Subject: Robotic pool cleaner for our dealers

Hello,

Our dealers want a corded robotic pool cleaner for private pools up to 12 × 6 m and 3 m deep. It should drive on four wheels, brush and vacuum the floor, climb the walls to the waterline and keep the dirt on board. Owners run it about two hours a day through the season, in chlorinated or salt water, and leave it in the sun.

It must travel at 0.25 m/s or more on the floor and draw at least 14 m³/h through a clean filter. The filter has to hold 4 litres and 1 kg of wet debris, stop grains of 0.1 mm, and come out for rinsing without tools or turning the robot over.

For the dealers' shelves it may be 530 mm long, 480 mm wide and 300 mm high. Dry mass is 10.5 kg at most, carried in one hand. People will haul it out by the cable while it is still full of water, so allow a 200 N pull there. A 12 mm test finger must not reach the pump's blades, even with the filter out.

It plugs into the control box and floating cable that we already sell: 30 V DC, 150 W, tripping at 5 A. The cable is 8 mm thick, with two power cores and one data core, and ends in a three-pole M16 × 1.5 plug. The robot must be rated IP68.

We plan 30,000 a year. The robot, without cable and box, should cost us no more than €150 to make. We are a plastics moulder with an assembly hall. Our largest press closes with 800 tonnes, we can't weld plastics, and assembly is by hand with screwdrivers.

Please send us a layout and your reasoning.

Kind regards

## Design

**What the pool asks**

Four cases size the robot:
- Climbing: it must carry its own weight in water up a slippery wall.
- Hauling out: 9.5 kg of robot plus about 10 litres of trapped water gives the 200 N.
- Depth: 3 m of water presses on every seal with 0.3 bar.
- Supply: everything must run on less than 5 A.

**Main choices**

| Question | Options | Decision |
|---|---|---|
| Staying on a wall | Jet square to the body: presses with 12 N, but at a friction of 0.3 grips only 3.6 N of 5 N weight. Jet leaning 50° rearward: also lifts | Leaning jet |
| Driving four wheels | A motor at each wheel: four gear motors and four sealed exits. One motor a side with gears: two of each | One a side, for cost and fewer leaks |
| Keeping motors dry | Welded capsule: no welder here. Screwed box with O-ring: can be opened | Screwed box |
| Emptying the filter | Bag under the floor: the wet robot is turned over. Basket from above | Basket under a lid |

**A jet that lifts**

An 84 mm propeller at 3,000 rpm should move 16 m³/h, or 4.44 l/s. This is an estimate, to be tested. The outlet grille leaves about 1,620 mm² open, so the water leaves at 2.7 m/s and pushes with 4.44 × 2.7 = 12 N. Leaning 50°, that gives 12 × sin 50° = 9 N up the wall and 12 × cos 50° = 8 N against it.

The lift must beat the weight in water. Two side floats and a front float displace about 1.2 litres and should leave 0.5 kg, or 5 N.

**Wheels, gears and brushes**

Each wheel is 214 mm across the tyre, with a 96-tooth ring gear moulded inside. A 16-tooth pinion gives 6:1. At 170 rpm the wheel turns at 28 rpm, which is 0.32 m/s.

Behind the rear pinion, a 22-tooth gear, a 50-tooth idler and a second 22-tooth gear carry the drive forward, so both wheels turn the same way. The front ring also drives the brush through another pinion. The brush turns at 170 rpm, and its tips run round at 0.9 m/s, three times the travel speed. The robot steers by running its sides at different speeds.

| Axis | Needs | Has |
|---|---|---|
| Wheels, per side | Half of the 5 N weight on a wall, before the jet helps | 0.9 N·m × 6 × 0.9 = 4.9 N·m, or 45 N at the tread |
| Brush | Half of the 13 N floor load at friction 1, on 53 mm: 0.34 N·m, more with suction | Up to 0.9 N·m, shared with the wheels |
| Pump | ½ × 4.44 × 2.7² = 16 W in the jet, plus filter and propeller losses | 0.25 N·m at 3,000 rpm, 79 W |

The tyres slip long before the motors stall. The spare torque goes to seals, brushes and sand in the teeth, which have extra backlash for it. Wheels run on plain bushes on 12 mm axles, wetted by the pool. In the gear train only the two side shafts, which leave the motor box, have ball bearings (6902).

**One dry box**

Both gear motors, the pump motor and the board share a tub with a cover, held by 14 screws. A 3 mm O-ring lies in a 2.3 mm groove, so it is squeezed by 23%. At 3 m the water itself presses the cover on with about 0.03 MPa × 233 × 83 mm = 580 N. Each of the three shafts passes two lip seals with grease between them.

**Dirt in, fingers out**

Water enters a 245 mm slot, passes a rubber check flap and leaves through 60 micron cloth. The basket's inside grows from 208 × 63 mm at the foot to 235 × 175 mm at the top over 166 mm. That is 4.4 litres, or 4.2 without the inlet. The cloth totals about 970 cm².

The rear wall of the basket leans to clear the motor box. Its weight and the suction seat the basket, and the shut lid keeps it from coming out. A guard with gaps up to 7.4 mm covers the propeller's inlet, and the grille's gaps are 7 mm.

**Materials and processes**

At 30,000 a year moulds pay, so nearly all shapes are moulded.

| Pieces | Material | Process and what it asks |
|---|---|---|
| Chassis, covers, lid | ASA, for sun | Injection moulded; draft, and slides for side holes |
| Bottom plate, wheels, rollers, flow guide, filter | PP | Injection moulded; the filter over its cloth |
| Motor tub and cover, propeller, cable clamp | PP-GF30, for stiffness | Injection moulded; the tub's bearing and seal seats are bored afterwards |
| Gears, bushes, latch carrier | Acetal | Injection moulded; even walls |
| Tyres, brush mats; flaps | EPDM | Moulded; cut from sheet |
| Side floats; front float, gaskets | Closed-cell foam | Moulded; cut from sheet |
| Stub axles | Stainless 316 | Cold headed |
| Shafts | Stainless 316 | Turned; seal tracks ground |
| Latch spring | Stainless 316, as 304 pits sooner in pool water | Coiled from 0.6 mm wire |
| Window; latch button | PC; painted ABS | Injection moulded |

The chassis stays in one piece. Even its full outline, 0.34 × 0.46 m at 40 MPa, needs 6.3 MN, or 640 tonnes.

Motors, bearings, seals, socket, clips and screws are bought. Most screws are one size, 4 × 12 thread-forming.

**Cable and current**

At a full 30 V the pump takes 3.2 A and each traction motor 0.8 A. With the logic that makes 4.9 A. When the wheels strain, each traction motor can draw up to 1.2 A, its driver's limit, and the sum would reach 5.7 A and trip the box. So the controller works out the draw from the motors' currents and leaves the pump only what remains of 4.9 A: at worst 2.4 A, or about 2,700 rpm. On a wall the jet then still lifts with 9 × 0.9² = 7 N.

The cable enters at the upper tail through a 24 mm port, which passes the plug. Ribs squeeze the jacket from 8 to 6.8 mm, and the cable bends over a horn of 16 mm radius. If a 200 N pull at 45° tips the clamp about its foot, each of its two screws is pulled along its axis by less than 100 N, with about 70 N of shear on top. Inside the box every lead ends in a keyed plug.

**Assembly and service**

1. Build and close the motor box.
2. Fit the outlet hood and axles to the chassis, then the motor box from below, the cable clamp and the bottom plate.
3. Add the front cover, brushes, gears, floats and side covers, then pinions and wheels.
4. Fit the propeller and its guide, the filter, the lid and the tail cover.

A wheel comes off after its hub cap and one clip. The side covers come off only after the wheels, because most of their screws are behind them.

**Check against the brief**

| Target | Verdict |
|---|---|
| 530 × 480 × 300 mm | Met: 480 × 430 × 272 mm |
| 10.5 kg | Met: 9.5 kg |
| Carried in one hand | Room for the hand met: bar at the front with a 124 × 32 mm opening; strength of the handle and its screws to be tested |
| 0.25 m/s | Met: 0.32 m/s at 170 rpm |
| Two hours a day, all season | Not shown: the traction motors' brushes, the lip seals and the gears need a life in hours, then an endurance run |
| 14 m³/h | To be tested; 16 expected at a full 30 V, about 15 at 28 V |
| Walls and waterline | To be tested; depends on the 0.5 kg left in water |
| 4 litres, 1 kg | Volume met: 4.2 litres below the rim; lifting 1 kg by the filter's catches to be tested |
| 0.1 mm grains; no tools | Grains met for all water from the slot, by the 60 micron cloth, but not yet for the deck's vents. No tools met: the basket lifts out by hand |
| 3 m, IP68 | To be tested |
| Chlorine, salt, sun | To be tested, the thin wire of the latch spring most of all |
| 30 V, 150 W, 5 A; cable and plug | Plug met: M16 socket. Current met by calculation in steady running: 4.9 A, 147 W at a full 30 V. The cable's cores drop about 1 V each. At 28 V the traction motors take 2 × 24 W ÷ 28 V = 1.7 A, but the pump turns slower and takes only about 3.2 × (28 ÷ 30)² = 2.8 A, which makes 4.6 A in all. Staying under 5 A while the wheels strain is to be tested |
| 200 N on the cable | To be tested |
| 12 mm finger | Met: 7.4 mm is the widest gap before the blades |
| Press, no welding, hand assembly | Press met: 640 of 800 tonnes. No welding met: screws, snaps, press fits and some glue. Screwdrivers alone won't do: axles and bearings need a hand press, set screws a hex key, and the tub's seats boring. Does your hall have these? |
| 30,000 a year, €150 | Not costed: a priced parts list is needed; two traction motors, plain bushes, moulded gears and headed axles serve it |

Weak spots still open:
- The tail stands 17 mm behind the rear tyres. Rearing up a wall, the robot touches the floor with its hood from about 82° on. If that stops the climb, the tail must lose those 17 mm.
- The cloth area is modest, so a dirty pool will slow the flow early. How early must be measured; pleated panels would add area.
- Four open 3 mm air vents in the deck let pool water from under the lid past the cloth to the pump. With a clean filter, 79 W at 4.44 l/s makes at most 18 kPa of suction, or 6 m/s through their 28 mm²: 0.17 l/s, 4% of the flow. None of it comes from the slot, but it can carry grains, so the vents need cloth over them, which isn't in the model yet.
- Current has only 0.1 A in hand at a full 30 V, so the controller must hold the limit.

design.py (build123d, millimetres) builds the pieces and their assembly, and ends with product, the parts list, where each made piece names the folder of its shop programs. Its other words: bodies: what moves as one, the first standing still; joins: how the copies of a body hold; joints: a tree, each at 0 in the pose drawn; stops: copies that meet at the end of a range; couples: gears, screws, belts and cables; rolls: how it runs on the floor; springs: their two ends; cables: drawn only; order: each copy with the way it comes from, and how far; show: about six seconds of the product at work; along: threaded on before the wire is fixed; limbs: a latch, tab or flap that bends as part of its piece; yearly: how many are made in a year; spec: the ratings, loads, sizes and flows of such a product; drives: what moves each axis; tools: tool points with their payload. Part 1 of 4:

FILE: design.py
"""Corded four-wheel-drive pool cleaning robot: x across, y rearward from the front axle, z up from the floor."""

import math
from bisect import bisect
from functools import cache
from itertools import accumulate

from build123d import *


SIDES = (-1, 1)
FAR = 500  # beyond the robot
SEAM = 0.4  # between covers
DRAFT = 0.6  # degrees, on deep walls and teeth
PRESS, BEARING_PRESS = 0.08, 0.05  # in a moulded seat, where a flange or a neighbour also keeps the piece; in a bored seat

# Thread-forming screws 4 x 12 and their seats
SCREW_D, SCREW_L, PILOT_D = 4, 12, 3.1
CLEAR_D, BOSS_D, SEAT = 4.4, 8.4, 3
WELL_D, WELL_OUT, BOSS_H = 9.4, 14, 13

# Wheels
TYRE_R, TYRE_W, RIM_R, RIM_W = 107, 42, 101.5, 38
TREAD_REPEATS, TREAD_H, TYRE_CROWN = 18, 1.8, 1.9
TYRE_RIB, TYRE_GROOVE, TYRE_BORE = 10, (1.2, 0.5), RIM_R - 1.5  # the tyre is stretched by 1.5%
RIM_LUGS, RIM_LUG = TREAD_REPEATS // 2, (10, 4, 2.4)  # length, width, height; they key the tyre, round and across
WHEELBASE, FRONT_TRACK, REAR_TRACK = 245, 386, 364
FRONT_AXLE, REAR_AXLE = (0, TYRE_R), (WHEELBASE, TYRE_R)
AXLES = [(FRONT_AXLE, FRONT_TRACK / 2), (REAR_AXLE, REAR_TRACK / 2)]
# Along a wheel's axis, from the middle of its tyre
AXLE_HEAD_AT, AXLE_BOSS_END = -53, -21.8
HUB_IN, HUB_OUT, WHEEL_FACE = -20, 10, 18
AXLE_D, AXLE_SEAT_D, AXLE_HEAD = 12, 13, (20, 3)  # the knurled seat is drawn into its boss from inside, up to the head
AXLE_END, AXLE_BOSS_D = 17, 19
AXLE_WASHER_AT, AXLE_CLIP_AT = 11.8, 13.4
HUB_D, BUSH_D, BUSH_L, FLANGE_T = 23, 17, 7, 1.5
CAP_D, CAP_TAPER, WHEEL_WALL = 48, 0.06, 3.2
CAP_LEG_X, CAP_LEG, CAP_BARB = 23.2, (1.6, 8), 0.8
WHEEL_RIBS, WHEEL_WINDOWS, WHEEL_GUARDS = 20, 5, (43.5, 53.5, 63.5)  # the guards keep fingers from the ring gear

# Gears: all shafts stand one mesh away from a wheel's axis
MODULE, PRESSURE_ANGLE, BACKLASH = 2, 20, 0.4
RING_TEETH, PINION_TEETH, GEAR_TEETH, IDLER_TEETH = 96, 16, 22, 50
RING_TIP, RING_W, PINION_AT = 94.4, 13, -19.5
PINION_W, GEAR_X, GEAR_W = 13, 147, 8
GEAR_HUB = (141.7, 152.2)
MESH = MODULE * (RING_TEETH - PINION_TEETH) / 2
SHAFT_ANGLE, BRUSH_ANGLE = 45, 44  # below the axle
SHAFT_Z = TYRE_R - MESH * math.sin(math.radians(SHAFT_ANGLE))
TRANSFER = (MESH * math.cos(math.radians(SHAFT_ANGLE)), SHAFT_Z)
DRIVE = (WHEELBASE - TRANSFER[0], SHAFT_Z)
IDLER = (WHEELBASE / 2, SHAFT_Z + math.sqrt((MODULE * (GEAR_TEETH + IDLER_TEETH) / 2) ** 2 - (WHEELBASE / 2 - TRANSFER[0]) ** 2))
JOURNAL_D, JOURNAL_FLAT, SEAT_D, SEAT_FLAT = 8, 2.6, 12, 4.2  # flats are measured from the axis
FIT, LEAD_IN, BORE_LAND = 0.1, 0.4, 8
SHAFT_BUSH_D, SHAFT_BUSH_L, SHAFT_FLANGE_D, SHAFT_BOSS_D = 12, 6, 16, 17.5
BUSH_AT, CLIP_AT, SHAFT_END = -21.2, -6.4, -3.7  # from the middle of the tyre
END_FLOAT = 0.5  # more room at both ends of a side shaft's bush, as its ball bearing alone locates that shaft
INNER_BUSH_X, IDLER_BOSS_X, IDLER_PIN_X = 139.9, 141.4, 132.2
IDLER_PIN_L, GEAR_ROOM_X = 24, 152.5
CLIP_GROOVE, CLIP_T, AXLE_GROOVE, AXLE_CLIP_T = 6, 0.7, 10, 1.2  # DIN 6799

# Brushes
BRUSH = (-MESH * math.cos(math.radians(BRUSH_ANGLE)), TYRE_R - MESH * math.sin(math.radians(BRUSH_ANGLE)))
BRUSH_R, BRUSH_IN, BRUSH_OUT = 52.8, 10, 137.5  # the blades reach past the tyres, so the floor bends them back as they pass
BLADES, BLADE_T = 26, 1.1  # the seam takes the place of one; thicknesses hold at the mat's edges
ROLLER_RIM_D, ROLLER_IN, ROLLER_OUT = 62, BRUSH_IN - 2, BRUSH_OUT + 2
ROLLER_D, ROLLER_WALL, ROLLER_HUB, MAT_T = 56, 3, 18, 1.8
MAT_GAP, MAT_TAB = 2.6, 1.6  # the mat's two ends hook into a slit of the roller
SUPPORT_W, SUPPORT_R, SUPPORT_HUB, SUPPORT_LAND = 9, 28, 6.2, 2.8  # each bush is gripped by a land without draft
SUPPORT_FOOT, SUPPORT_SCREWS, SUPPORT_KNEE = (-29, 12), (-20, 3), (78, 120)  # it hangs behind the fingers' room

# The top skin. y; height of the middle; step of the raised band; crown 150 from the middle; half widths of the band's top and foot
DECK = [(-40, 215, 2, 23, 44, 56), (-22, 225, 2, 23, 47, 59), (5, 238, 1, 23, 52, 66), (40, 251, 2, 23, 59, 76), (100, 263, 8, 23, 68, 87),
        (160, 269, 14, 23, 73, 92), (230, 272, 16, 22, 78, 97), (300, 272, 17, 19, 80, 100), (375, 271, 18, 13, 72, 95)]
# The body, from the chin over the top to the tail. y, z of the middle line; crown 150 from the middle; shoulder at the flank; where the shoulder starts
# Chin and lower tail lie inside the tyres' circles, so that the tyres meet a wall first and stay down as the robot rears up it
HULL = [(-30, 15, 1, 7, 135), (-56, 19, 1, 8, 135), (-77, 34.5, 2, 12, 135), (-97, 66, 3, 15, 130), (-108, 105, 5, 15, 125), (-107, 140, 7, 17, 110),
        (-98, 166, 7, 15, 110), (-80, 186, 6, 11, 115), (-52, 204, 6, 8, 125), (-20, 214, 8, 7, 135), (30, 221, 9, 7, 140), (100, 228, 6, 9, 145),
        (180, 229, 4, 10, 145), (260, 229, 4, 11, 140), (322, 230, 4, 12, 135), (352, 217, 4, 14, 125), (361, 178, 3, 16, 125), (357, 142, 2, 16, 128),
        (351, 107, 1, 15, 130), (344, 78, 1, 14, 130), (326, 44, 1, 13, 132), (299, 22, 1, 11, 135), (272, 16, 1, 9, 135), (240, 16, 1, 9, 135)]
FLANK, REAR_FLANK, WALL = 169, 158, 2.8
WAIST = [(FLANK, 75, 107), (REAR_FLANK, 135, 107), (REAR_FLANK, 165, 215)]  # three points of the slope between the two flanks
RING_R, RING_X, RING_BOTTOM, RING_EDGE = 97.5, 170.5, 31, 4.5
ARCH_R, HAUNCH_X = 112, 181
HAUNCH_ROOT = [(120, 168), (173, 228), (358, 228), (358, 168)]  # y, z where the haunch starts inside the body
HAUNCH_ROOT_X = 141
HAUNCH_TIP = [(159, 160), (212, 220), (250, 220), (250, 160)]
SPLIT_Z, COVER_X = 105, 143  # seam between side cover and gear cover; their inner edge
SPLIT_STEP = (-75, 95)  # ahead of this y the seam crosses the wheel ring at this height

# Outlines of the right half: (x, y) or (x, z), and a corner radius
LID_EDGE = [(48, -20, 5), (59, -10, 5), (116, -1, 150), (156, 21, 5), (158, 135, 600), (151, 220, 8), (170, 277, 10), (154, 337, 150), (135, 369, 5)]
WINDOW_FRONT = [(0, 159, 700), (73, 154, 10), (91, 138, 10), (126, 119, 4), (132, 205, 700)]
WINDOW_REAR = [(131, 288), (99, 289, 10), (80, 298, 10), (0, 304, 500)]
ARM_EDGE = [(126, 336, 200), (117, 369)]
BADGE = [(0, 7), (27, 7, 5), (33, 42, 5), (0, 43, 500)]
FRONT_SEAM = [(112, -114), (134, -86, 90), (149, -54, 120), (155, -8, 150), (156, 36)]
MOUTH = [(144.5, 0), (139, 108, 110), (128, 155.5, 20)]
SHOULDER_PLATE = [(102, -87, 5), (136, -75, 14), (148, -31, 5), (117, -38, 4)]
VENT = [(70, 296), (54, 314, 25), (0, 320, 300)]
FLANK_VENT = [(95, 311, 1), (90, 354, 1), (82, 354, 1), (86, 318, 1)]
# The handle recess, in three terraces: outline of the floor, its height on the front axle, its slope, the lean of the walls
TERRACES = [([(89, -78, 20), (105, 8, 6)], 198, 13, 22), ([(84, -62, 14), (93, -7, 9)], 191, 13, 24), ([(79, -55, 12), (81, -18, 10)], 172, 11, 20)]
FINGER_WELL = [(62, -65, 12), (62, -33, 12)]  # the hand goes down it and round the bar
TAIL_Y, WINDOW_T, LEDGE_W = 369, 2.2, 8
LEDGE_DEEP, PLATE_T, BADGE_PROUD, BADGE_BEVEL = 4.3, 1.2, 0.5, 0.9
SKIRT = (0, 7, -5)  # the lid's lower edge is its top, shifted so
HOOD_SKIRT_Z, JET_W, JET_ARCH_Z = 226, 66, 259
VENT_PITCH, VENT_DEEP = 7.5, 3
LIP_PROUD, LIP_ROUND, HOOD_WALL = 1, 2, 3.5

# Chassis
PLATE_Z, FLOOR_Z, DECK_Z, CHASSIS_X = 16, 19, 210, 132.5
CHASSIS_FRONT, CHASSIS_REAR, CHASSIS_R = 16, 338, 12
THIN, DECK_T, APRON_Z = 2.4, 3.2, 60  # walls at the open end; the deck; where the bottom plate's apron takes over
PAN_R, PAN_TOP = TYRE_R - 5, 65  # the bottom plate sweeps up round the rear axle to the foot of the rear wall
ROOF_Z = MOUTH[-1][1] + HOOD_WALL
WELL = [(121, 54, 13), (121, 236, 13)]
FACET_W, GUIDE_SCREW_X, GUIDE_SCREW_Y = 143, 57, 312
SIDE_SCREWS = [(-60, 128, 137, 157), (45, 172, CHASSIS_X, 147), (150, 172, CHASSIS_X, 147), (255, 172, CHASSIS_X, 147),
               (322, 130, CHASSIS_X, 147)]  # y, z, root and seat of the boss
GEAR_SCREWS = [(-12, 62, 145, 157), (34, 88, CHASSIS_X, 147), (226, 80, CHASSIS_X, 147), (312, 62, CHASSIS_X, 147)]
PLATE_SCREWS = [(s * 136.7, y) for s in SIDES for y in (30, 122, 222, 276)]
BAR_SCREWS = [(s * 68, -89) for s in SIDES]
DECK_SCREWS = [(s * 100, 27) for s in SIDES]
HOOD_SCREWS = [(s * x, y, z) for s in SIDES for x, y, z in ((112, 303, 229), (78, 326, 251))]
TAIL_SCREWS, TAIL_SEAT, TAIL_FOOT = [(s * 116, z) for s in SIDES for z in (140, 186)], 347, 88
DRAINS, DRAIN, DRAIN_Z, PEG_Z = (-94, 94), (40, 10.5), (77.5, 91, 104.5), 120  # the bars between the slots keep fingers out
PEG_D, PEG_PITCH, FLAP_T = 4, 17, 1.5
SLOT_W, SLOT_L, SLOT_Y = 245, 26, 84
NOZZLE_W, NOZZLE_Z, NOZZLE_SEAL_Z, NOZZLE_SEAL = 168, 53, 46.5, (4, 4)  # the seal's width and height
NOZZLE_STRETCH, SEAT_CONE = 0.6, 15  # the seal is cut so much smaller all round; the filter's seat leans so far that it lifts off without dragging it along
SKID_X, SKID_Z, PLATE_RIBS = 131, 12.2, (31, 112, 150, 272)
# The floats leave about 0.5 kg of weight under water, which the jet and the suction hold on a wall
FLOAT = (24, 302, 72, 19)  # front, rear, height, thickness
FRONT_FLOAT, FRONT_FLOAT_T, FRONT_FLOAT_Y = (257, 178.8), 10, 19.9
AIR_VENTS, AIR_VENT_D = [(s * x, y) for s in SIDES for x, y in ((70, 42), (100, 260))], 3  # the air leaves the deck as the robot sinks

# The floating cable's anchorage on the rear wall
CABLE_D, CABLE_GRIP, CABLE_X, CABLE_Y = 8, 6.8, 88, CHASSIS_REAR + 6  # two pairs of ribs squeeze the jacket by 15%
CABLE_PORT_Z, CABLE_PORT_D, CABLE_RIBS = 142.5, 24, (159.5, 171.7)  # the port passes the plug
CLAMP_W, CLAMP_Z, CLAMP_SEAT, CLAMP_WALL = 36, (128, 148, 173), CABLE_Y + 4.3, 2.6  # foot, knee and top of the cowl
CLAMP_SCREWS, HORN_R, HORN_ANGLE = [(CABLE_X + s * 10, 165) for s in SIDES], 16, 60  # the cable bends over the horn when it is hauled

# Lid hinge and latch
HINGE, HINGE_PIN, HINGE_PIN_L, HINGE_HEAD, HINGE_GROOVE = (340, 230), 6, 21, 9, 5
LUG_X, LUG_PLATE_X, LUG_END, LID_LUG_X = 114, 122, 127.6, (128, 132)
LID_OPEN, LID_TAIL = 90, (21, 27)  # this stretch behind the hinge meets the chassis' rear corners
LID_POSTS = [(s * 110, 42) for s in SIDES]
LID_RIB, LID_RIB_T, LID_RIB_Z = [(130, 328), (138, 230), (138, 50)], 2.6, 214  # from the lug forward, under each arm
LATCH, TRUNNION_D, TRUNNION_X, LATCH_TRAVEL = (34, 241.6), 4.2, 37.5, 11
CARRIER_Z, LATCH_SCREWS, SPRING_Y, SPRING_L = 229, [(s * 47, 30) for s in SIDES], 20, 9
SPRING_D, SPRING_WIRE, SPRING_COILS, SPRING_FREE = 7.5, 0.6, 4, 14
KEEPER_Y, HOOK_Z, SADDLE_X, LATCH_STOP_Z = 36, 218.3, 28.2, 233.7

# Filter
BASKET_TOP = [(120, 55, 12), (120, 235, 12)]
BASKET_FOOT = [(106, 58, 12), (106, 124, 12)]
BASKET_Z, BASKET_WALL, BASKET_RIM, BASKET_RIM_Z = 42, 2.3, 6, DECK_Z + 2.5
CHIMNEY_Z, FLAP_SCREW_Y, FLAP_SCREWS = 72, 112, (-60, 0, 60)
MESH_Z, MESH_T, MESH_LAP, GASKET_T, STRIP_T = (48, 204), 0.3, 4, 3, 2.3
GASKET_RIB, GASKET_PINCH = (1.6, 1.6), 0.5  # width and height of the rib outside the gasket, which pinches it against the cover's lip
FOAM_LEFT = 0.7  # both foam seals are squeezed by 30%
INLET_FLAP_T = 2  # EPDM of 70 Shore A: it opens to the pump, and bears the water of a robot that is lifted out full
STRIP_Z = CHIMNEY_Z + INLET_FLAP_T - 0.35  # its screws squeeze the flap
COVER_Z, DOME_Z, HOLLOW_Z = BASKET_RIM_Z + FOAM_LEFT * GASKET_T, 229, 219
FILTER_VENT_D = 5  # too wide for water to close it
GRIP_X, GRIP_Y, GRIP_Z, GRIP_BAR = 62, 135, 257, (16, 8)  # over the middle of the full basket
GRIP_SCREWS = [(s * GRIP_X, GRIP_Y) for s in SIDES]
# Four loops on the rim, outside the gasket, spring over noses of the cover; the front pair is pushed off to open it
CATCH_X, CATCH_Z, CATCH_TOP = 80, 223, 232
CATCH_W, CATCH_LEG, CATCH_T, CATCH_GAP = 26, 5, 1.8, 0.4

# Motor block, in its own frame: z along the pump's axis from the side shafts
PUMP_TILT = 50
BLOCK = Plane(origin=(0, *DRIVE), x_dir=(1, 0, 0), z_dir=(0, math.sin(math.radians(PUMP_TILT)), math.cos(math.radians(PUMP_TILT))))
TUB = [(116.5, -41.5, 12), (116.5, 41.5, 12)]
TUB_WALL, RIM_Z, RIM_T = 3.5, 46, 4.2
RIM_OUT, SHELF_Z, TROUGH_R = 5.5, 8, 24.5
CORD, GROOVE_W, GROOVE_DEEP = 3, 4, 2.3
TUB_SIDE_SCREWS, TUB_END_SCREWS = [(x, s * 50) for s in SIDES for x in (-104, -52, 0, 52, 104)], [(s * 124, k * 34.5) for s in SIDES for k in SIDES]
TUB_SCREWS = TUB_SIDE_SCREWS + TUB_END_SCREWS
CRADLE_SCREWS = {(-24, 26): 129.4, (24, 26): 129.75}  # each boss ends on the chassis' drafted wall
NECK_D, NECK_END, NECK_BORE, BEARING_X = 37, 138, 24, 115
BEARING_D, BEARING_OD, BEARING_W = 15, 28, 7  # 6902
SIDE_SHAFT_D, SEAL_OD, SEAL_W, SEAL_CONE = 17, 30, 7, (3, 20)  # DIN 3760 17 x 30 x 7; length and angle of the cone that the lips go on over
SEALS_X = [BEARING_X + BEARING_W + 0.2 + k * SEAL_W for k in (0, 1)]  # in tandem, packed with grease: the outer one keeps grit and water off the inner
MOTOR_X, CARRIER_T, CARRIER_SCREW = 97.5, 3.5, (89.4, 27)
# A gear motor is centred by its side shaft alone: its carrier takes the torque through two rubber grommets
GROMMET_D, GROMMET_HOLE, GROMMET_FLANGE, SLEEVE_D, SLEEVE_L, SLEEVE_Z = 16, 12, 2, 8, 8, 22
FOOT_Z, LONG_SCREW_L = SLEEVE_Z + SLEEVE_L - 1.7 - SEAT, 20
SOCKET_X, SET_SCREW_X, SET_SCREW_D, SET_SCREW_L, SIDE_SHAFT_STEP = 101.5, 108, 4, 5, 140.6
GEARBOX_D, GEARBOX_L, CAN_D = 36, 33, 35.8
CAN_L, MOTOR_SHAFT_D, MOTOR_SHAFT_L = 57, 8, 20
MOTOR_FLAT, MOTOR_PILOT, MOTOR_PCD = 3, 22, 28
BOARD, BOARD_T, BOARD_Z = (162, 68), 1.6, 22
BOARD_SLOT, BOARD_CORNER, BOARD_HOLE = (9, 30), 3, 3.2
TERMINAL_R, PLUG_Z, VH_PITCH, XH_PITCH = 11.8, 28, 3.96, 2.5
SUPPLY_PLUG, PHASE_PLUG, HALL_PLUG = (68, 0), (-38, 4), (-38, -14)  # the middle of each mouth; all three face the right
TRACTION_PLUGS = {s: (s * 20, -24) for s in SIDES}  # upright
BOARD_SCREWS = [(sx * 75, sy * 29) for sx in SIDES for sy in SIDES]
PUMP_D, PUMP_Z, PUMP_L, PUMP_PILOT = 57, 44, 62, 25
PUMP_SHAFT_D, PROP_BORE, PUMP_SHAFT_END, PUMP_FLAT = 10, 8, 164.4, 3.2  # the shaft passes its seals under a fitting sleeve
PUMP_SCREW_Y, STRAP_SCREW_X, PUMP_SEAL_OD = 15, 42, 22
PUMP_SEALS_Z = (110, 120)  # DIN 3760 10 x 22 x 7, with grease between
INLET_D, INLET_L, INLET_BACK, INLET_FLATS, INLET_SEAT = 16, 18, 8, 22, (21, 1)  # the supply's sealed socket, M16 x 1.5, and its washer's recess
PLUG_RING, PLUG_END = (54.5, 66), 96
PROP_D, PROP_PITCH, PROP_BLADES = 84, 26, 3  # left-handed; 16 m3/h at 3000 rpm
PROP_Z, PROP_HUB, PROP_T, PROP_SHIM = 144, 24, 2.4, (14, 1)  # the hub stands on a shim, on the shaft's shoulder
GUIDE_BORE, GUIDE_WALL, GUIDE_Z, VANE_Z = 86, 2.7, 138, 171
GUIDE_END, GUIDE_FLANGE, VANES, GRILLE_T = 190, 104, 5, 3
GUARD_Z, GUARD_RINGS = GUIDE_Z - GRILLE_T - 0.1, (8, 17, 26, 35, 44.4)  # no gap of the inlet guard passes 8
JET_R, JET_Z, FIN_ANGLES = 28, (163, 186), (30, 150, 270)


def whole(half):
    """An outline from its right half."""
    return [*half, *((-x, *rest) for x, *rest in half[::-1] if x)]


def oblong(width, length, radius=0, at=(0, 0)):
    return [(at[0] + a * width / 2, at[1] + b * length / 2, radius) for a, b in ((1, -1), (1, 1), (-1, 1), (-1, -1))]


def turns(corners):
    """Each corner with its radius and the directions in and out of it."""
    points = [Vector(c[0], c[1]) for c in corners]
    return [(p, c[2] if len(c) > 2 else 0, (p - points[k - 1]).normalized(), (points[(k + 1) % len(points)] - p).normalized())
            for k, (p, c) in enumerate(zip(points, corners))]


def grown(corners, amount):
    """An outline offset outward."""
    amount *= math.copysign(1, sum(a[0] * b[1] - a[1] * b[0] for a, b in zip(corners, [*corners[1:], corners[0]])))
    out = []
    for p, radius, before, after in turns(corners):
        q = p + (before + after).cross(Vector(0, 0, 1)) * (amount / (1 + before.dot(after)))
        out.append((q.X, q.Y, radius and max(radius + amount * math.copysign(1, before.cross(after).Z), 0.5)))
    return out


def outline(corners):
    """A face from corners (u, v) or (u, v, radius)."""
    ends, edges = [], []
    for p, radius, before, after in turns(corners):
        half = math.radians(before.get_angle(after)) / 2
        ends.append((p - before * radius * math.tan(half), p + after * radius * math.tan(half),
                     p + (after - before).normalized() * radius * (1 / math.cos(half) - 1) if radius * half > 1e-6 else None))
    for (_, last, _), (start, end, middle) in zip([ends[-1], *ends], ends):
        edges.append(Edge.make_line(last, start))
        if middle is not None:
            edges.append(Edge.make_three_point_arc(start, middle, end))
    face = Face(Wire(edges))
    return face if face.normal_at().Z > 0 else -face


def prism(corners, start=-FAR, end=FAR, draft=0.0, plane=Plane.XY):
    """An outline drawn from start to end along the plane's normal; draft narrows it toward the end."""
    first = plane.offset(start) * outline(corners)
    if not draft:
        return Solid.extrude(first, plane.z_dir * (end - start))
    last = plane.offset(end) * outline(grown(corners, -abs(end - start) * math.tan(math.radians(draft))))
    return Solid.make_loft([first.outer_wire(), last.outer_wire()], ruled=True)


def peg(at, d, start, end, draft=1.0, plane=Plane.XY):
    """A round boss or hole, of diameter d at start; draft narrows it toward the end."""
    base = Plane(plane.from_local_coords((at[0], at[1], start)), plane.x_dir, plane.z_dir * math.copysign(1, end - start))
    length = abs(end - start)
    return Solid.make_cone(d / 2, d / 2 - length * math.tan(math.radians(draft)), length, base) if draft else Solid.make_cylinder(d / 2, length, base)


def slab(x=(-FAR, FAR), y=(-FAR, FAR), z=(-FAR, FAR), plane=Plane.XY):
    return plane * Solid.make_box(x[1] - x[0], y[1] - y[0], z[1] - z[0], Plane((x[0], y[0], z[0])))


def boss(at, seat, root, plane=Plane.XY):
    return peg(at, BOSS_D, seat, root, -1, plane)


def pilot(at, seat, floor, plane=Plane.XY):
    """The hole for a thread-forming screw."""
    return peg(at, PILOT_D + 0.1, seat, floor, 0.5, plane)


def well(at, seat, top, plane=Plane.XY):
    """The room for a screw's head and shank in a sunk seat."""
    way = math.copysign(SEAT, top - seat)
    return [peg(at, WELL_D, seat + way, top, -1, plane), peg(at, CLEAR_D, seat, seat + way, 0, plane)]


def d_section(d, flat):
    """A round with a flat on its +x side."""
    return (Face(Wire.make_circle(d / 2)) & outline(oblong(2 * d, 2 * d, at=(flat - d, 0)))).face()


def flatted_bore(d, flat, start, end):
    """The hole for a flatted shaft: it fits over a land in the middle, and opens toward a lead-in at each end."""
    half = (end - start) / 2
    easy = (half - LEAD_IN - BORE_LAND / 2) * slope(DRAFT)
    stations = [(BORE_LAND / 2, 0), (half - LEAD_IN, easy), (half, easy + LEAD_IN)]
    return Solid.make_loft([Pos(0, 0, start + half + s * z) * d_section(d + FIT + 2 * more, flat + FIT / 2 + more).outer_wire()
                            for s in SIDES for z, more in stations[::s]], ruled=True)


def lead_in(at, d, face, inward, plane=Plane.XY):
    """The chamfer at the mouth of a round hole."""
    return peg(at, d + 2 * LEAD_IN, face, face + inward * LEAD_IN * 1.2, 45, plane)


def polar(radius, angle):
    return radius * math.cos(math.radians(angle)), radius * math.sin(math.radians(angle))


def slope(angle):
    return math.tan(math.radians(angle))


def curve(knots, values):
    """A natural cubic spline through one column of a table."""
    h = [b - a for a, b in zip(knots, knots[1:])]
    rate = [(b - a) / d for a, b, d in zip(values, values[1:], h)]
    bend = [0.0] * len(knots)
    for _ in range(30):
        for i in range(1, len(h)):
            bend[i] = (6 * (rate[i] - rate[i - 1]) - h[i - 1] * bend[i - 1] - h[i] * bend[i + 1]) / (2 * (h[i - 1] + h[i]))

    def value(t):
        i = min(max(bisect(knots, t) - 1, 0), len(h) - 1)
        a, b = knots[i + 1] - t, t - knots[i]
        return (bend[i] * a**3 + bend[i + 1] * b**3) / (6 * h[i]) + (values[i] / h[i] - bend[i] * h[i] / 6) * a + (values[i + 1] / h[i] - bend[i + 1] * h[i] / 6) * b

    return value


REARWARD = Plane.XZ  # sketches (x, z); along its normal, y counts negative

# ---------------------------------------------------------------- the skin

DECK_CURVES = [curve([row[0] for row in DECK], column) for column in list(zip(*DECK))[1:]]
HULL_RUN = [0, *accumulate(math.dist(a[:2], b[:2]) for a, b in zip(HULL, HULL[1:]))]
HULL_CURVES = [curve(HULL_RUN, column) for column in zip(*HULL)]


def deck_z(x, y):
    top, step, crown, band, foot = (c(y) for c in DECK_CURVES)
    t = (abs(x) - band) / (foot - band)
    ramp = (math.log1p(math.exp(16 * t)) - math.log1p(math.exp(16 * t - 16))) / 16  # a straight flank, blended at top and foot
    return top - crown * (x / 150) ** 2 - step * ramp


@cache
def deck(depth=0.0):
    """All that lies deeper than depth under the top skin."""

    def stations(y):
        band, foot = DECK_CURVES[3](y), DECK_CURVES[4](y)
        half = [band * 0.35, band * 0.62, *(band + (foot - band) * t for t in (-0.7, -0.35, -0.15, 0, 0.15, 0.35, 0.65, 0.85, 1, 1.15, 1.35, 1.7)),
                128, 155, 205]
        return [-x for x in half[::-1]] + [0] + half

    sections = []
    for k in range(19):
        y, points = DECK[0][0] + 25 * k, []
        for x in stations(y):
            across, along = deck_z(x + 0.5, y) - deck_z(x - 0.5, y), deck_z(x, y + 0.5) - deck_z(x, y - 0.5)
            drop = depth * math.hypot(1, across, along) / (1 + across**2)
            points.append((x + across * drop, y, deck_z(x, y) - drop))
        corners = [points[-1], (points[-1][0], y, 100), (points[0][0], y, 100), points[0]]
        sections.append(Wire([Edge.make_spline(points, parameters=stations(160)), *(Edge.make_line(a, b) for a, b in zip(corners, corners[1:]))]))
    return Solid.make_loft(sections)


@cache
def hull(depth=0.0):
    """All that lies deeper than depth inside the body."""

    def point(x, run):
        y, z, crown, shoulder, start = (c(run) for c in HULL_CURVES)
        inset = lambda at: crown * (at / 150) ** 2 + shoulder * max((abs(at) - start) / (FLANK - start), 0) ** 3
        total = inset(x) + depth * math.hypot(1, inset(x + 0.5) - inset(x - 0.5))
        dy, dz = (c(run + 0.5) - c(run - 0.5) for c in HULL_CURVES[:2])
        return x, y + total * dz / math.hypot(dy, dz), z - total * dy / math.hypot(dy, dz)

    sections = []
    for k in range(-17, 18):
        points = [point((FLANK - depth) * k / 17, HULL_RUN[-1] * i / 50) for i in range(51)]
        sections.append(Wire([Edge.make_spline(points, parameters=list(range(51))), Edge.make_line(points[-1], points[0])]))
    return Solid.make_loft(sections)


@cache
def flank(depth=0.0):
    """The right side of the body with its wheel ring, waist and haunch, deeper than depth."""
    a, b, c = map(Vector, WAIST)
    waist = Plane(a, z_dir=(b - a).cross(c - b)).offset(-depth)
    with BuildPart() as ring:
        add(peg(FRONT_AXLE, 2 * (RING_R - depth), RING_X - depth, COVER_X - 12, -1.5, Plane.YZ))
        add(prism(oblong(FAR, 100, at=(0, RING_BOTTOM + depth - 50)), RING_X, COVER_X - 13, 2, Plane.YZ), mode=Mode.SUBTRACT)
        fillet(ring.faces().sort_by(Axis.X)[-1].edges(), RING_EDGE - depth)
    with BuildPart() as haunch:
        with BuildSketch(Plane.YZ.offset(HAUNCH_ROOT_X)):
            add(outline(HAUNCH_ROOT))
        with BuildSketch(Plane.YZ.offset(HAUNCH_X)):
            add(outline(HAUNCH_TIP))
        loft(ruled=True)
        for facet in [Plane(f.center(), z_dir=f.normal_at()) for f in haunch.faces() if depth and f.normal_at().X > 0.01]:
            add(slab(z=(-depth, FAR), plane=facet), mode=Mode.SUBTRACT)
        add([peg(REAR_AXLE, 2 * ARCH_R - 1.4 * depth, 100, 200, 0, Plane.YZ), slab(z=(0, 176 + depth))], mode=Mode.SUBTRACT)
    with BuildPart() as side:
        add(hull(depth) & slab(x=(100 + depth, FAR)))
        add(slab(z=(0, FAR), plane=waist) & slab(x=(REAR_FLANK - depth, FAR)), mode=Mode.SUBTRACT)
        add(ring.part)
        add(haunch.part)
    return side.part


def mouth(amount=0.0, back=CHASSIS_FRONT):
    """The room of the brushes, grown by amount."""
    return prism(grown(whole(MOUTH), amount), -back, 150, plane=REARWARD)


def recess(depth=0.0):
    """The handle recess, grown by depth."""
    with BuildPart() as part:
        for k, (half, height, tilt, lean) in enumerate(TERRACES):
            floor = Plane((0, 0, height), (1, 0, 0), (0, -slope(tilt), 1))
            corners = grown([(x, y * math.hypot(1, slope(tilt)), r) for x, y, r in whole(half)], depth * slope(45 - lean / 2))
            pocket = prism(corners, -depth, 45 - 3 * k + depth, -lean, floor)
            pocket, above = pocket.fillet(3.5 + depth, pocket.faces().sort_by(Axis(floor.origin, floor.z_dir))[0].edges()), part.part
            add(pocket)
            if k and not depth:
                fillet(new_edges(above, pocket, combined=part.part), 2)
        finger_well, terraces = prism(grown(whole(FINGER_WELL), depth - 4 * slope(8)), ROOF_Z - 4, 192, -8), part.part
        add(finger_well)
        if not depth:
            fillet(new_edges(terraces, finger_well, combined=part.part), 1.5)
    return part.part


def left_of(part):
    with BuildPart() as left:
        add(part.mirror(Plane.YZ))
    return left.part


# ---------------------------------------------------------------- covers

WINDOW = whole([*WINDOW_FRONT, *WINDOW_REAR])
LID_OPENING = whole([*WINDOW_FRONT, WINDOW_REAR[0], ARM_EDGE[0], (ARM_EDGE[1][0] - 3, TAIL_Y + 11)])


def lid_plan(inset=0.0):
    return prism(grown(whole([(0, -22, 600), *LID_EDGE]), 0.7 - inset), 190, 280, 1)


def pin_way(side):
    """Where a hinge pin's head passes the lid's skirt."""
    return peg(HINGE, HINGE_HEAD + 0.6, side * LID_LUG_X[1], side * FAR, 0, Plane.YZ)


def make_lid():
    with BuildPart() as lid:
        add(deck() & lid_plan())
        crown = max(lid.faces().filter_by(lambda f: f.center().Z > 240), key=lambda f: f.area)
        fillet(crown.edges(), 3.6)
        ledge = prism(grown(WINDOW, 3)) & slab(y=(0, WINDOW_REAR[0][1] - 4))
        add((deck(WALL) & lid_plan(WALL)) - (ledge - deck(LEDGE_DEEP)), mode=Mode.SUBTRACT)
        add(Pos(SKIRT) * deck(), mode=Mode.SUBTRACT)
        add(prism(LID_OPENING) - deck(WINDOW_T + 0.05), mode=Mode.SUBTRACT)
        add(prism(grown(LID_OPENING, -LEDGE_W)) + (prism(LID_OPENING) & slab(y=(WINDOW_REAR[0][1] - 8, FAR))), mode=Mode.SUBTRACT)
        add(prism(whole(BADGE)), mode=Mode.SUBTRACT)
        # Latch bosses, rests, hinge lugs and ribs
        for x, y in LATCH_SCREWS:
            add(boss((x, y), CARRIER_Z, 260) & deck(WALL / 2))
            add(pilot((x, y), CARRIER_Z, CARRIER_Z + 10.5), mode=Mode.SUBTRACT)
        for s in SIDES:  # pads that keep the button's trunnions in their saddles
            add(prism(oblong(5, 4, at=(s * (TRUNNION_X - 2.3), LATCH[0])), LATCH[1] + TRUNNION_D / 2 + 0.2, deck_z(TRUNNION_X, LATCH[0]) - WALL / 2, -1))
        for at in LID_POSTS:
            add((peg(at, 7, DECK_Z, 260, -1) - peg(at, 4, DECK_Z, 232, 0.6)) & deck(WALL / 2))
        with BuildPart(mode=Mode.PRIVATE) as lug:
            with BuildSketch(Plane.YZ.offset(LID_LUG_X[0])):
                (y, z), (near, far) = HINGE, LID_TAIL
                add(outline([(y - 17, 250), (y - 16.5, LID_RIB_Z), (y + 3, LID_RIB_Z, 8), (y + near, z + CHASSIS_REAR - y), (y + far, z + CHASSIS_REAR - y),
                             (y + far + 0.4, 250)]))
            extrude(amount=LID_LUG_X[1] - LID_LUG_X[0])
            add(prism(oblong(LID_LUG_X[1] - LID_LUG_X[0], 100, at=(sum(LID_LUG_X) / 2, HINGE[0])), 251, LID_RIB_Z - 1, DRAFT), mode=Mode.INTERSECT)
            (_, rear), _, (x1, front) = LID_RIB
            rib = prism([(x + s * LID_RIB_T / 2, y) for s in SIDES for x, y in LID_RIB[::s]], 251, LID_RIB_Z - 1, DRAFT)
            add(rib & prism([(rear, 251), (rear, LID_RIB_Z), (rear - 100, LID_RIB_Z), (front, deck_z(x1, front) - 2 * WALL), (front, 251)], plane=Plane.YZ))
            add(peg(HINGE, HINGE_PIN + 0.25, 100, 150, 0, Plane.YZ), mode=Mode.SUBTRACT)
        add([side & deck(WALL / 2) for side in (lug.part, left_of(lug.part))])
        add([pin_way(s) for s in SIDES], mode=Mode.SUBTRACT)
    return lid.part


def make_window():
    with BuildPart() as window:
        add(deck() & prism(grown(WINDOW, -SEAM)))
        add(deck(WINDOW_T), mode=Mode.SUBTRACT)
    return window.part


def hood_plan(inset=0.0):
    """The outlet hood's outline; with an inset, the room behind its skirt."""
    front = [(min(x, WINDOW_REAR[0][0] - 0.8), y + 3.2, *r) for x, y, *r in WINDOW_REAR[::-1]] if not inset else [(140, 270)]
    sides = [(x - 0.6, y, *r) for x, y, *r in ARM_EDGE] if not inset else [(140, TAIL_Y)]
    plan = prism(whole([*front, *sides[:-1], (sides[-1][0], TAIL_Y + 2)]), 200, 280)
    return plan & prism(oblong(300, 200, at=(0, TAIL_Y - 100 - inset)), HOOD_SKIRT_Z - 30, 281, 1)


def jet_arch(behind=8):
    return prism(whole([(JET_W + 10, 200), (JET_W - 4, JET_ARCH_Z, 14)]), 8 - TAIL_Y, -TAIL_Y - behind, plane=REARWARD)


def make_outlet_hood():
    with BuildPart() as hood:
        add(deck() & hood_plan() & slab(z=(HOOD_SKIRT_Z, FAR)))
        add((deck(WALL) & hood_plan(WALL)) - (prism(grown(whole(VENT), 2.4), 250, 280, -1) - deck(VENT_DEEP + 2.2)), mode=Mode.SUBTRACT)
        add(prism(whole(VENT), 250, 280, -1) - deck(VENT_DEEP), mode=Mode.SUBTRACT)
        add([prism(oblong(VENT_PITCH - 2, 6, at=(k * VENT_PITCH, 313 - k * k / 11)), 250, 280) for k in range(-6, 7)], mode=Mode.SUBTRACT)
        add([prism([(s * x, y, r) for x, y, r in FLANK_VENT]) for s in SIDES], mode=Mode.SUBTRACT)
        # The arch over the jet and the bosses
        add(jet_arch(), mode=Mode.SUBTRACT)
        for x, y, z in HOOD_SCREWS:
            add(boss((x, y), z, 280) & deck(WALL / 2))
            add(pilot((x, y), z, z + 11), mode=Mode.SUBTRACT)
    return hood.part


def plate_plan(side, amount=0.0):
    return prism(grown([(side * x, y, r) for x, y, r in SHOULDER_PLATE], amount), 160, 230)


def front_solid():
    block, hollow = hull() & prism(whole(FRONT_SEAM), 135, 260), recess()
    with BuildPart() as front:
        add(block)
        add(hollow, mode=Mode.SUBTRACT)
        fillet(new_edges(block, hollow, combined=front.part), 2.5)
    return front.part


def make_front_cover():
    with BuildPart() as cover:
        add(front_solid())
        add(hull(WALL) - recess(WALL), mode=Mode.SUBTRACT)
        add(mouth(HOOD_WALL + SEAM, KEEPER_Y + 5), mode=Mode.SUBTRACT)
        add([plate_plan(s, 0.6) - hull(PLATE_T + 0.05) for s in SIDES], mode=Mode.SUBTRACT)
        # Fastenings
        for at in BAR_SCREWS:
            add(boss(at, ROOF_Z, 200) & hull(WALL / 2))
            add(pilot(at, ROOF_Z, ROOF_Z + 10), mode=Mode.SUBTRACT)
        for at in DECK_SCREWS:
            add(peg(at, WELL_OUT, DECK_Z, 240, -1) & hull(WALL / 2))
            add(well(at, DECK_Z, 240), mode=Mode.SUBTRACT)
    return cover.part


def make_shoulder_plate_right():
    with BuildPart() as plate:
        add(hull() & plate_plan(1))
        add(hull(PLATE_T), mode=Mode.SUBTRACT)
    return plate.part


def make_shoulder_plate_left():
    return left_of(make_shoulder_plate_right())


@cache
def side_shell():
    """Side cover and gear cover before they are parted."""
    with BuildPart() as shell:
        add(flank())
        add(flank(WALL), mode=Mode.SUBTRACT)
        add(slab(x=(0, COVER_X), y=(CHASSIS_FRONT, FAR)), mode=Mode.SUBTRACT)
        add(prism(grown(whole(FRONT_SEAM), SEAM), 135, 260), mode=Mode.SUBTRACT)
        add(mouth(HOOD_WALL + SEAM, CHASSIS_FRONT + 6), mode=Mode.SUBTRACT)
        add([peg(at, AXLE_BOSS_D + 1.6, 150, 180, 0, Plane.YZ) for at, _ in AXLES], mode=Mode.SUBTRACT)
    return shell.part


def arm_room(amount=0.0):
    """Where the right hinge pin goes in and the end of the lid's arm swings down."""
    return slab(x=(0, 152 + amount), y=(HINGE[0] - 6 - amount, FAR), z=(DECK_Z + 1 - amount, FAR))


def under_seam(gap=0.0):
    """The gear cover's share of the side, grown by gap."""
    step = peg(FRONT_AXLE, 2 * (RING_R + 1.2 - gap), 0, FAR, 0, Plane.YZ) & slab(y=(-FAR, SPLIT_STEP[0] - gap), z=(SPLIT_STEP[1] + gap, FAR))
    return slab(z=(0, SPLIT_Z + gap)) - step


def make_side_cover_right():
    with BuildPart() as cover:
        add(side_shell() - under_seam(SEAM))
        add(arm_room(), mode=Mode.SUBTRACT)
        for y, z, _, seat in SIDE_SCREWS:
            add(peg((y, z), WELL_OUT, seat, 180, -1, Plane.YZ) & flank(WALL / 2))
            add(well((y, z), seat, 180, Plane.YZ), mode=Mode.SUBTRACT)
    return cover.part


def make_side_cover_left():
    return left_of(make_side_cover_right())


OUTER_BUSHES = [(BRUSH, FRONT_TRACK / 2 + BUSH_AT), (TRANSFER, FRONT_TRACK / 2 + BUSH_AT), (DRIVE, REAR_TRACK / 2 + BUSH_AT - END_FLOAT)]


def make_gear_cover_right():
    with BuildPart() as cover:
        add(side_shell() & under_seam())
        # Screw seats, bush seats and the idler pin's socket
        for y, z, _, seat in GEAR_SCREWS:
            add(peg((y, z), WELL_OUT, seat, 180, -1, Plane.YZ) & flank(WALL / 2))
            add(well((y, z), seat, 180, Plane.YZ), mode=Mode.SUBTRACT)
        for y, z, _, seat in (GEAR_SCREWS[0], GEAR_SCREWS[-1]):  # collars over the two outer bosses clock it round the idler pin
            socket = oblong(BOSS_D + 1, BOSS_D + FIT, BOSS_D / 2, (y, z))
            add(peg((y, z), WELL_OUT, seat, seat - 4, 1, Plane.YZ))
            add([prism(socket, seat, seat - 4, -1.5, Plane.YZ), prism(socket, seat - 3, seat - 4, -40, Plane.YZ)], mode=Mode.SUBTRACT)
        for at, face in OUTER_BUSHES:
            inner = face - SHAFT_BUSH_L - 0.3 if at == BRUSH else GEAR_ROOM_X
            add([peg(at, SHAFT_BOSS_D + 0.5, face - 3, end, 1, Plane.YZ) for end in (face, inner)])
            add([peg(at, SHAFT_BUSH_D, face - SHAFT_BUSH_L, face, 0, Plane.YZ), peg(at, SEAT_D + 1, face - SHAFT_BUSH_L, inner, -1, Plane.YZ),
                 lead_in(at, SHAFT_BUSH_D, face, -1, Plane.YZ)], mode=Mode.SUBTRACT)
        add(peg(IDLER, JOURNAL_D + 6, GEAR_ROOM_X, 180, -1, Plane.YZ) & flank(WALL / 2))
        add([peg(IDLER, JOURNAL_D + 0.2, GEAR_ROOM_X, IDLER_PIN_X + IDLER_PIN_L + 0.3, 0, Plane.YZ), lead_in(IDLER, JOURNAL_D + 0.2, GEAR_ROOM_X, 1, Plane.YZ)],
            mode=Mode.SUBTRACT)
    return cover.part


def make_gear_cover_left():
    return left_of(make_gear_cover_right())


def make_tail_cover():
    with BuildPart() as cover:
        add(hull() & slab(x=(SEAM - COVER_X, COVER_X - SEAM), y=(CHASSIS_REAR + SEAM, FAR), z=(TAIL_FOOT, FAR)))
        add(hull(WALL), mode=Mode.SUBTRACT)
        with BuildSketch(REARWARD.offset(-CHASSIS_REAR + 5)):
            add(outline(whole([(JET_W, 112, 40), (JET_W, 260)])))
            add([outline(oblong(44, 66, 5, (s * (LUG_X + 18), HINGE[1]))) for s in SIDES])
            add([outline(oblong(DRAIN[0] + 14, 60, 5, (x, PEG_Z - 36))) for x in DRAINS])  # the flaps swing out here
            add(outline(oblong(CABLE_PORT_D, 36, 6, (CABLE_X, CLAMP_Z[2] + 18))))
        extrude(amount=-50, mode=Mode.SUBTRACT)
        # Fins that clamp the drain flaps between their pegs
        fins = [oblong(PEG_PITCH - 7, 1.5, at=(x + s * PEG_PITCH / 2, PEG_Z + 1)) for x in DRAINS for s in SIDES]
        add([prism(fin, -CHASSIS_REAR - 0.85 * FLAP_T, -TAIL_Y, -DRAFT, REARWARD) & hull(WALL / 2) for fin in fins])
        for at in TAIL_SCREWS:
            add(peg(at, WELL_OUT, -TAIL_SEAT, -380, -1, REARWARD) & hull(WALL / 2))
            add(well(at, -TAIL_SEAT, -380, REARWARD), mode=Mode.SUBTRACT)
    return cover.part


def clamp_cowl(depth=0.0):
    """The cable clamp's outside, or what lies deeper than depth in it."""
    (foot, knee, top), back = CLAMP_Z, CLAMP_SEAT + SEAT * (not depth)
    side = [(CHASSIS_REAR - 9, foot - 18 + 2.2 * depth), (back, knee + depth / 2, 6 - depth), (back, top + 5), (CHASSIS_REAR - 9, top + 5)]
    plan = grown(oblong(CLAMP_W, top - foot, 4, (CABLE_X, (foot + top) / 2)), -depth)
    return prism(plan, -CHASSIS_REAR, -back - 1, 1, REARWARD) & prism(side, plane=Plane.YZ)


def clamp_horn(thickness):
    """The curved lip over the clamp, that thick."""
    y, z = CLAMP_SEAT + HORN_R, CLAMP_Z[2] - 1
    fan = [(y, z), (y - 2 * HORN_R, z), (y + polar(2 * HORN_R, 180 - HORN_ANGLE)[0], z + polar(2 * HORN_R, 180 - HORN_ANGLE)[1])]
    band = peg((y, z), 2 * HORN_R, 0, FAR, 0, Plane.YZ) - peg((y, z), 2 * (HORN_R - thickness), 0, FAR, 0, Plane.YZ)
    return band & prism(fan, plane=Plane.YZ)


def make_cable_clamp():
    tooth = CABLE_Y + CABLE_GRIP / 2
    across = lambda width, x=CABLE_X: prism(oblong(width, FAR, at=(x, 100)), -CLAMP_SEAT, -CLAMP_SEAT - 12, 1, REARWARD)
    with BuildPart() as clamp:
        add(clamp_cowl())
        add(clamp_cowl(CLAMP_WALL), mode=Mode.SUBTRACT)
        add(prism(oblong(CABLE_D + 0.6, 8, at=(CABLE_X, CABLE_RIBS[1])), -tooth, -CHASSIS_REAR, -1, REARWARD), mode=Mode.SUBTRACT)
        add(prism(oblong(CABLE_D + 2, 2.2, at=(CABLE_X, CABLE_RIBS[0])), -CLAMP_SEAT - 1, -tooth, 5, REARWARD))
        add(clamp_horn(SEAT + 1) & across(CABLE_PORT_D - 4))
        add([peg(at, CLEAR_D, -CLAMP_SEAT, -CLAMP_SEAT - SEAT, 0, REARWARD) for at in CLAMP_SCREWS], mode=Mode.SUBTRACT)
    return clamp.part


# ---------------------------------------------------------------- latch


def make_latch_button():
    y, z = LATCH
    front, rear = BADGE[0][1], BADGE[-1][1]
    under = lambda at: deck_z(0, at) - 2.8
    with BuildPart() as button:
        add(deck(-BADGE_PROUD) & prism(grown(whole(BADGE), -0.4), 230, 260, 1))
        chamfer(button.faces().filter_by(lambda f: f.normal_at().Z > 0.5).edges(), BADGE_BEVEL)
        for s in SIDES:
            add(prism([(front - 9, 0), (front - 9, under(front) - 9 * slope(21)), (rear + 9, under(rear) + 9 * slope(21)), (rear + 9, 0)], 0, s * 40, -0.6,
                      Plane.YZ), mode=Mode.SUBTRACT)
        # Hook, trunnions, stop tab and spring seat
        hook = [(y + 4, under(y + 4) + 1.5), (y + 2.5, HOOK_Z), (y, HOOK_Z), (y, HOOK_Z - 1.2), (y + 3.5, HOOK_Z - 5), (y + 5.4, HOOK_Z - 5),
                (y + 7.4, under(y + 7) + 1.5)]
        tab = [(front - 3, under(front - 3) - 0.3), (front + 1.5, under(front + 1.5) - 0.3), (front + 1.5, under(front + 1.5) + 1.5),
               (front + 5, under(front + 5) + 1.5), (front + 5, under(front + 5) - 2.6), (front - 3, under(front - 3) - 2.6)]
        web = [(y - 1.1, z), (y + 1.1, z), (y + 1.1, under(y) + 1.8), (y - 1.1, under(y) + 1)]
        seat_z, r = CARRIER_Z + SPRING_L, SPRING_D / 2
        seats = [[(SPRING_Y + k * u, v or under(SPRING_Y + k * u) + 1.5)
                  for u, v in ((r - 1.2, 0), (r - 1.2, seat_z), (r + 0.2, seat_z), (r + 0.3, seat_z - 1.2), (r + 1.4, seat_z - 1.2), (r + 1.4, 0))]
                 for k in SIDES]
        for s in SIDES:
            add([prism(hook, 0, s * 10, 1, Plane.YZ), prism(tab, 0, s * 8, 1, Plane.YZ), prism(web, 0, s * 26, DRAFT, Plane.YZ),
                 *(prism(seat, 0, s * 5, 1, Plane.YZ) for seat in seats)])
            add(peg(LATCH, TRUNNION_D + 0.7, 0, s * TRUNNION_X, DRAFT, Plane.YZ))
    return button.part


def make_latch_carrier():
    (y, z), slot = LATCH, TRUNNION_D + 0.4
    with BuildPart() as carrier:
        with BuildSketch(Plane.XY.offset(CARRIER_Z - SEAT)):
            add(outline(whole([(54, 12, 6), (54, 43, 6), (14, 43), (14, 29, 2)])))
            with Locations(LATCH_SCREWS):
                Circle(CLEAR_D / 2, mode=Mode.SUBTRACT)
        extrude(amount=SEAT)
        for s in SIDES:
            add(prism(oblong(3.2, 12, at=(s * SADDLE_X, y)), CARRIER_Z, z + 1, 1))
            add(prism(oblong(slot, 20 + slot, slot / 2 - 0.01, (y, z + 10)), s * (SADDLE_X - 4), s * TRUNNION_X, plane=Plane.YZ), mode=Mode.SUBTRACT)
            add(prism(oblong(2, 8, at=(s * (TRUNNION_X + 1.6), y - 1)), CARRIER_Z, z, 1))  # keeps the button in the middle
            add(prism(oblong(8, 2.4, at=(s * 16, 14)), CARRIER_Z, LATCH_STOP_Z, 1))  # ends its travel
        add(peg((0, SPRING_Y), SPRING_D - 2 * SPRING_WIRE - 1.6, CARRIER_Z, CARRIER_Z + 2.5, 10))
    return carrier.part


def make_latch_spring():
    with BuildPart() as spring:
        with BuildSketch():
            Circle(SPRING_D / 2)
            Circle(SPRING_D / 2 - SPRING_WIRE, mode=Mode.SUBTRACT)
        extrude(amount=SPRING_L)
    return spring.part


# ---------------------------------------------------------------- chassis and filter


def chassis_box(room=False):
    """The filter well and motor bay, open below: its outside, or the room in it."""
    plan = whole([(CHASSIS_X, CHASSIS_FRONT), (CHASSIS_X, CHASSIS_REAR, CHASSIS_R)])
    with BuildPart() as box:
        if room:
            inside = grown(plan, -THIN)
            add(prism([(x, max(y, CHASSIS_FRONT + 2), r) for x, y, r in inside], FLOOR_Z, DECK_Z - DECK_T, DRAFT - 0.05))
        else:
            add(prism(plan, FLOOR_Z, DECK_Z))
            add(prism([(CHASSIS_FRONT - 9, ROOF_Z), (CHASSIS_FRONT, ROOF_Z), (CHASSIS_FRONT + 0.6, DECK_Z), (CHASSIS_FRONT - 9, DECK_Z)], plane=Plane.YZ),
                mode=Mode.SUBTRACT)
        fillet(box.edges().group_by(Axis.Z)[-1], 1.2 if room else 4)
        add(pump_bay(DECK_T * room), mode=Mode.SUBTRACT)
    return box.part


def pump_bay(depth=0.0):
    """The slanted bay in the tail that takes the flow guide, grown by depth."""
    plan = whole([(JET_W - 2, 220), (JET_W + 0.5, 380)])
    return prism(grown(plan, depth), 60, DECK_Z + 20, -DRAFT) & slab(z=(FACET_W - depth, FAR), plane=BLOCK)


def on_block(y, z):
    """A place of the motor block's own frame, seen from the side."""
    p = BLOCK.from_local_coords((0, y, z))
    return p.Y, p.Z


FACET = on_block(0, FACET_W - DECK_T / 2)


def pump_port():
    """The hole that the flow guide passes."""
    across = GUIDE_BORE / 2 + GUIDE_WALL + 0.7
    ellipse = Face(Wire.make_ellipse(across, (across + 1.4) * math.sin(math.radians(PUMP_TILT)), REARWARD.offset(-240).shift_origin((0, 240, FACET[1]))))
    return Solid.extrude(ellipse, (0, 110, 0)) & slab(z=(FACET_W - DECK_T, FAR), plane=BLOCK)

def brush_hood():
    """The hood over the brushes, not yet hollow, with the rounded lip that frames the mouth."""
    plan = whole([(170, -150), (170, CHASSIS_FRONT + 2), (CHASSIS_X - 1, CHASSIS_FRONT + 3.2)])
    with BuildPart() as hood:
        add(mouth(HOOD_WALL, CHASSIS_FRONT + 4) & prism(plan) & hull(-LIP_PROUD) & slab(z=(FLOOR_Z, FAR)))
        nose = max(hood.faces().filter_by(GeomType.BSPLINE), key=lambda f: f.area)
        fillet([e for e in nose.edges() if e.center().Z > FLOOR_Z + 1], LIP_ROUND)
    return hood.part


def brush_room():
    """The room under the brush hood; its back wall leans forward."""
    back = [(-150, 0), (CHASSIS_FRONT + 0.45, 0), (CHASSIS_FRONT + 0.45 - 170 * slope(DRAFT - 0.05), 170), (-150, 170)]
    seats = prism(whole([(FRONT_TRACK / 2 + AXLE_HEAD_AT, -12), (FRONT_TRACK / 2 + AXLE_HEAD_AT, 12)]), TYRE_R + 12, 50, -DRAFT)
    return (mouth(back=CHASSIS_FRONT + 2) & prism(back, plane=Plane.YZ)) + seats


def drain_windows():
    return [prism(oblong(*DRAIN, 4, (x, z)), -CHASSIS_REAR + 6, -CHASSIS_REAR, plane=REARWARD) for x in DRAINS for z in DRAIN_Z]


def under_pan(depth=0.0):
    """All that lies outside the bottom plate's rear sweep, grown by depth."""
    return slab(y=(WHEELBASE, FAR), z=(-FAR, PAN_TOP)) - peg(REAR_AXLE, 2 * (PAN_R - depth), -FAR, FAR, 0, Plane.YZ)


def hand_hole():
    """The opening in the brush hood under the finger well, rounded where the fingers curl."""
    under = ROOF_Z - HOOD_WALL
    with BuildPart() as hole:
        add(prism(whole(FINGER_WELL), ROOF_Z, under, -1))
        add(prism(grown(whole(FINGER_WELL), 4), under - 1, under))
        fillet(min(hole.faces().filter_by(Plane.XY).group_by(Axis.Z)[1][0].wires(), key=lambda w: w.length).edges(), 3)
    return hole.part


def hinge_hole():
    return peg(HINGE, HINGE_PIN + 0.25, LUG_X - 0.2, LUG_END, 0, Plane.YZ)


def side_holes():
    """What the right side's slide cuts into the chassis."""
    holes = [pilot((y, z), seat, max(root, seat - 18), Plane.YZ) for y, z, root, seat in SIDE_SCREWS + GEAR_SCREWS]
    for at, middle in AXLES:
        holes.append(peg(at, AXLE_SEAT_D - PRESS, middle + AXLE_HEAD_AT - 2, middle + AXLE_BOSS_END, 0, Plane.YZ))
    holes += [peg(on_block(*at), CLEAR_D, CHASSIS_X, CHASSIS_X - 6, 0, Plane.YZ) for at in CRADLE_SCREWS]
    holes += [peg(BRUSH, SEAT_D + 2, 138, 150, 0, Plane.YZ), peg(TRANSFER, SHAFT_BUSH_D, INNER_BUSH_X, INNER_BUSH_X - SHAFT_BUSH_L - 0.2, 0, Plane.YZ),
              peg(IDLER, JOURNAL_D - PRESS, IDLER_PIN_X, IDLER_BOSS_X, 0, Plane.YZ), hinge_hole(),
              lead_in(TRANSFER, SHAFT_BUSH_D, INNER_BUSH_X, -1, Plane.YZ), lead_in(IDLER, JOURNAL_D, IDLER_BOSS_X, -1, Plane.YZ)]
    return holes + [prism([(DRIVE[0] + s * (NECK_D + 0.4) / 2, z, r)
                           for s, z, r in ((1, 0, 0), (1, SHAFT_Z + NECK_D / 2 + 0.2, NECK_D / 2), (-1, SHAFT_Z + NECK_D / 2 + 0.2, NECK_D / 2),
                                           (-1, 0, 0))], CHASSIS_X - 5, CHASSIS_X, plane=Plane.YZ)]


def outboard_of(x):
    """All beyond an inner face of the hinge lug, which leans both ways."""
    return slab(z=(0, FAR), plane=Plane((x, *HINGE), z_dir=(1, -slope(DRAFT), -slope(DRAFT))))
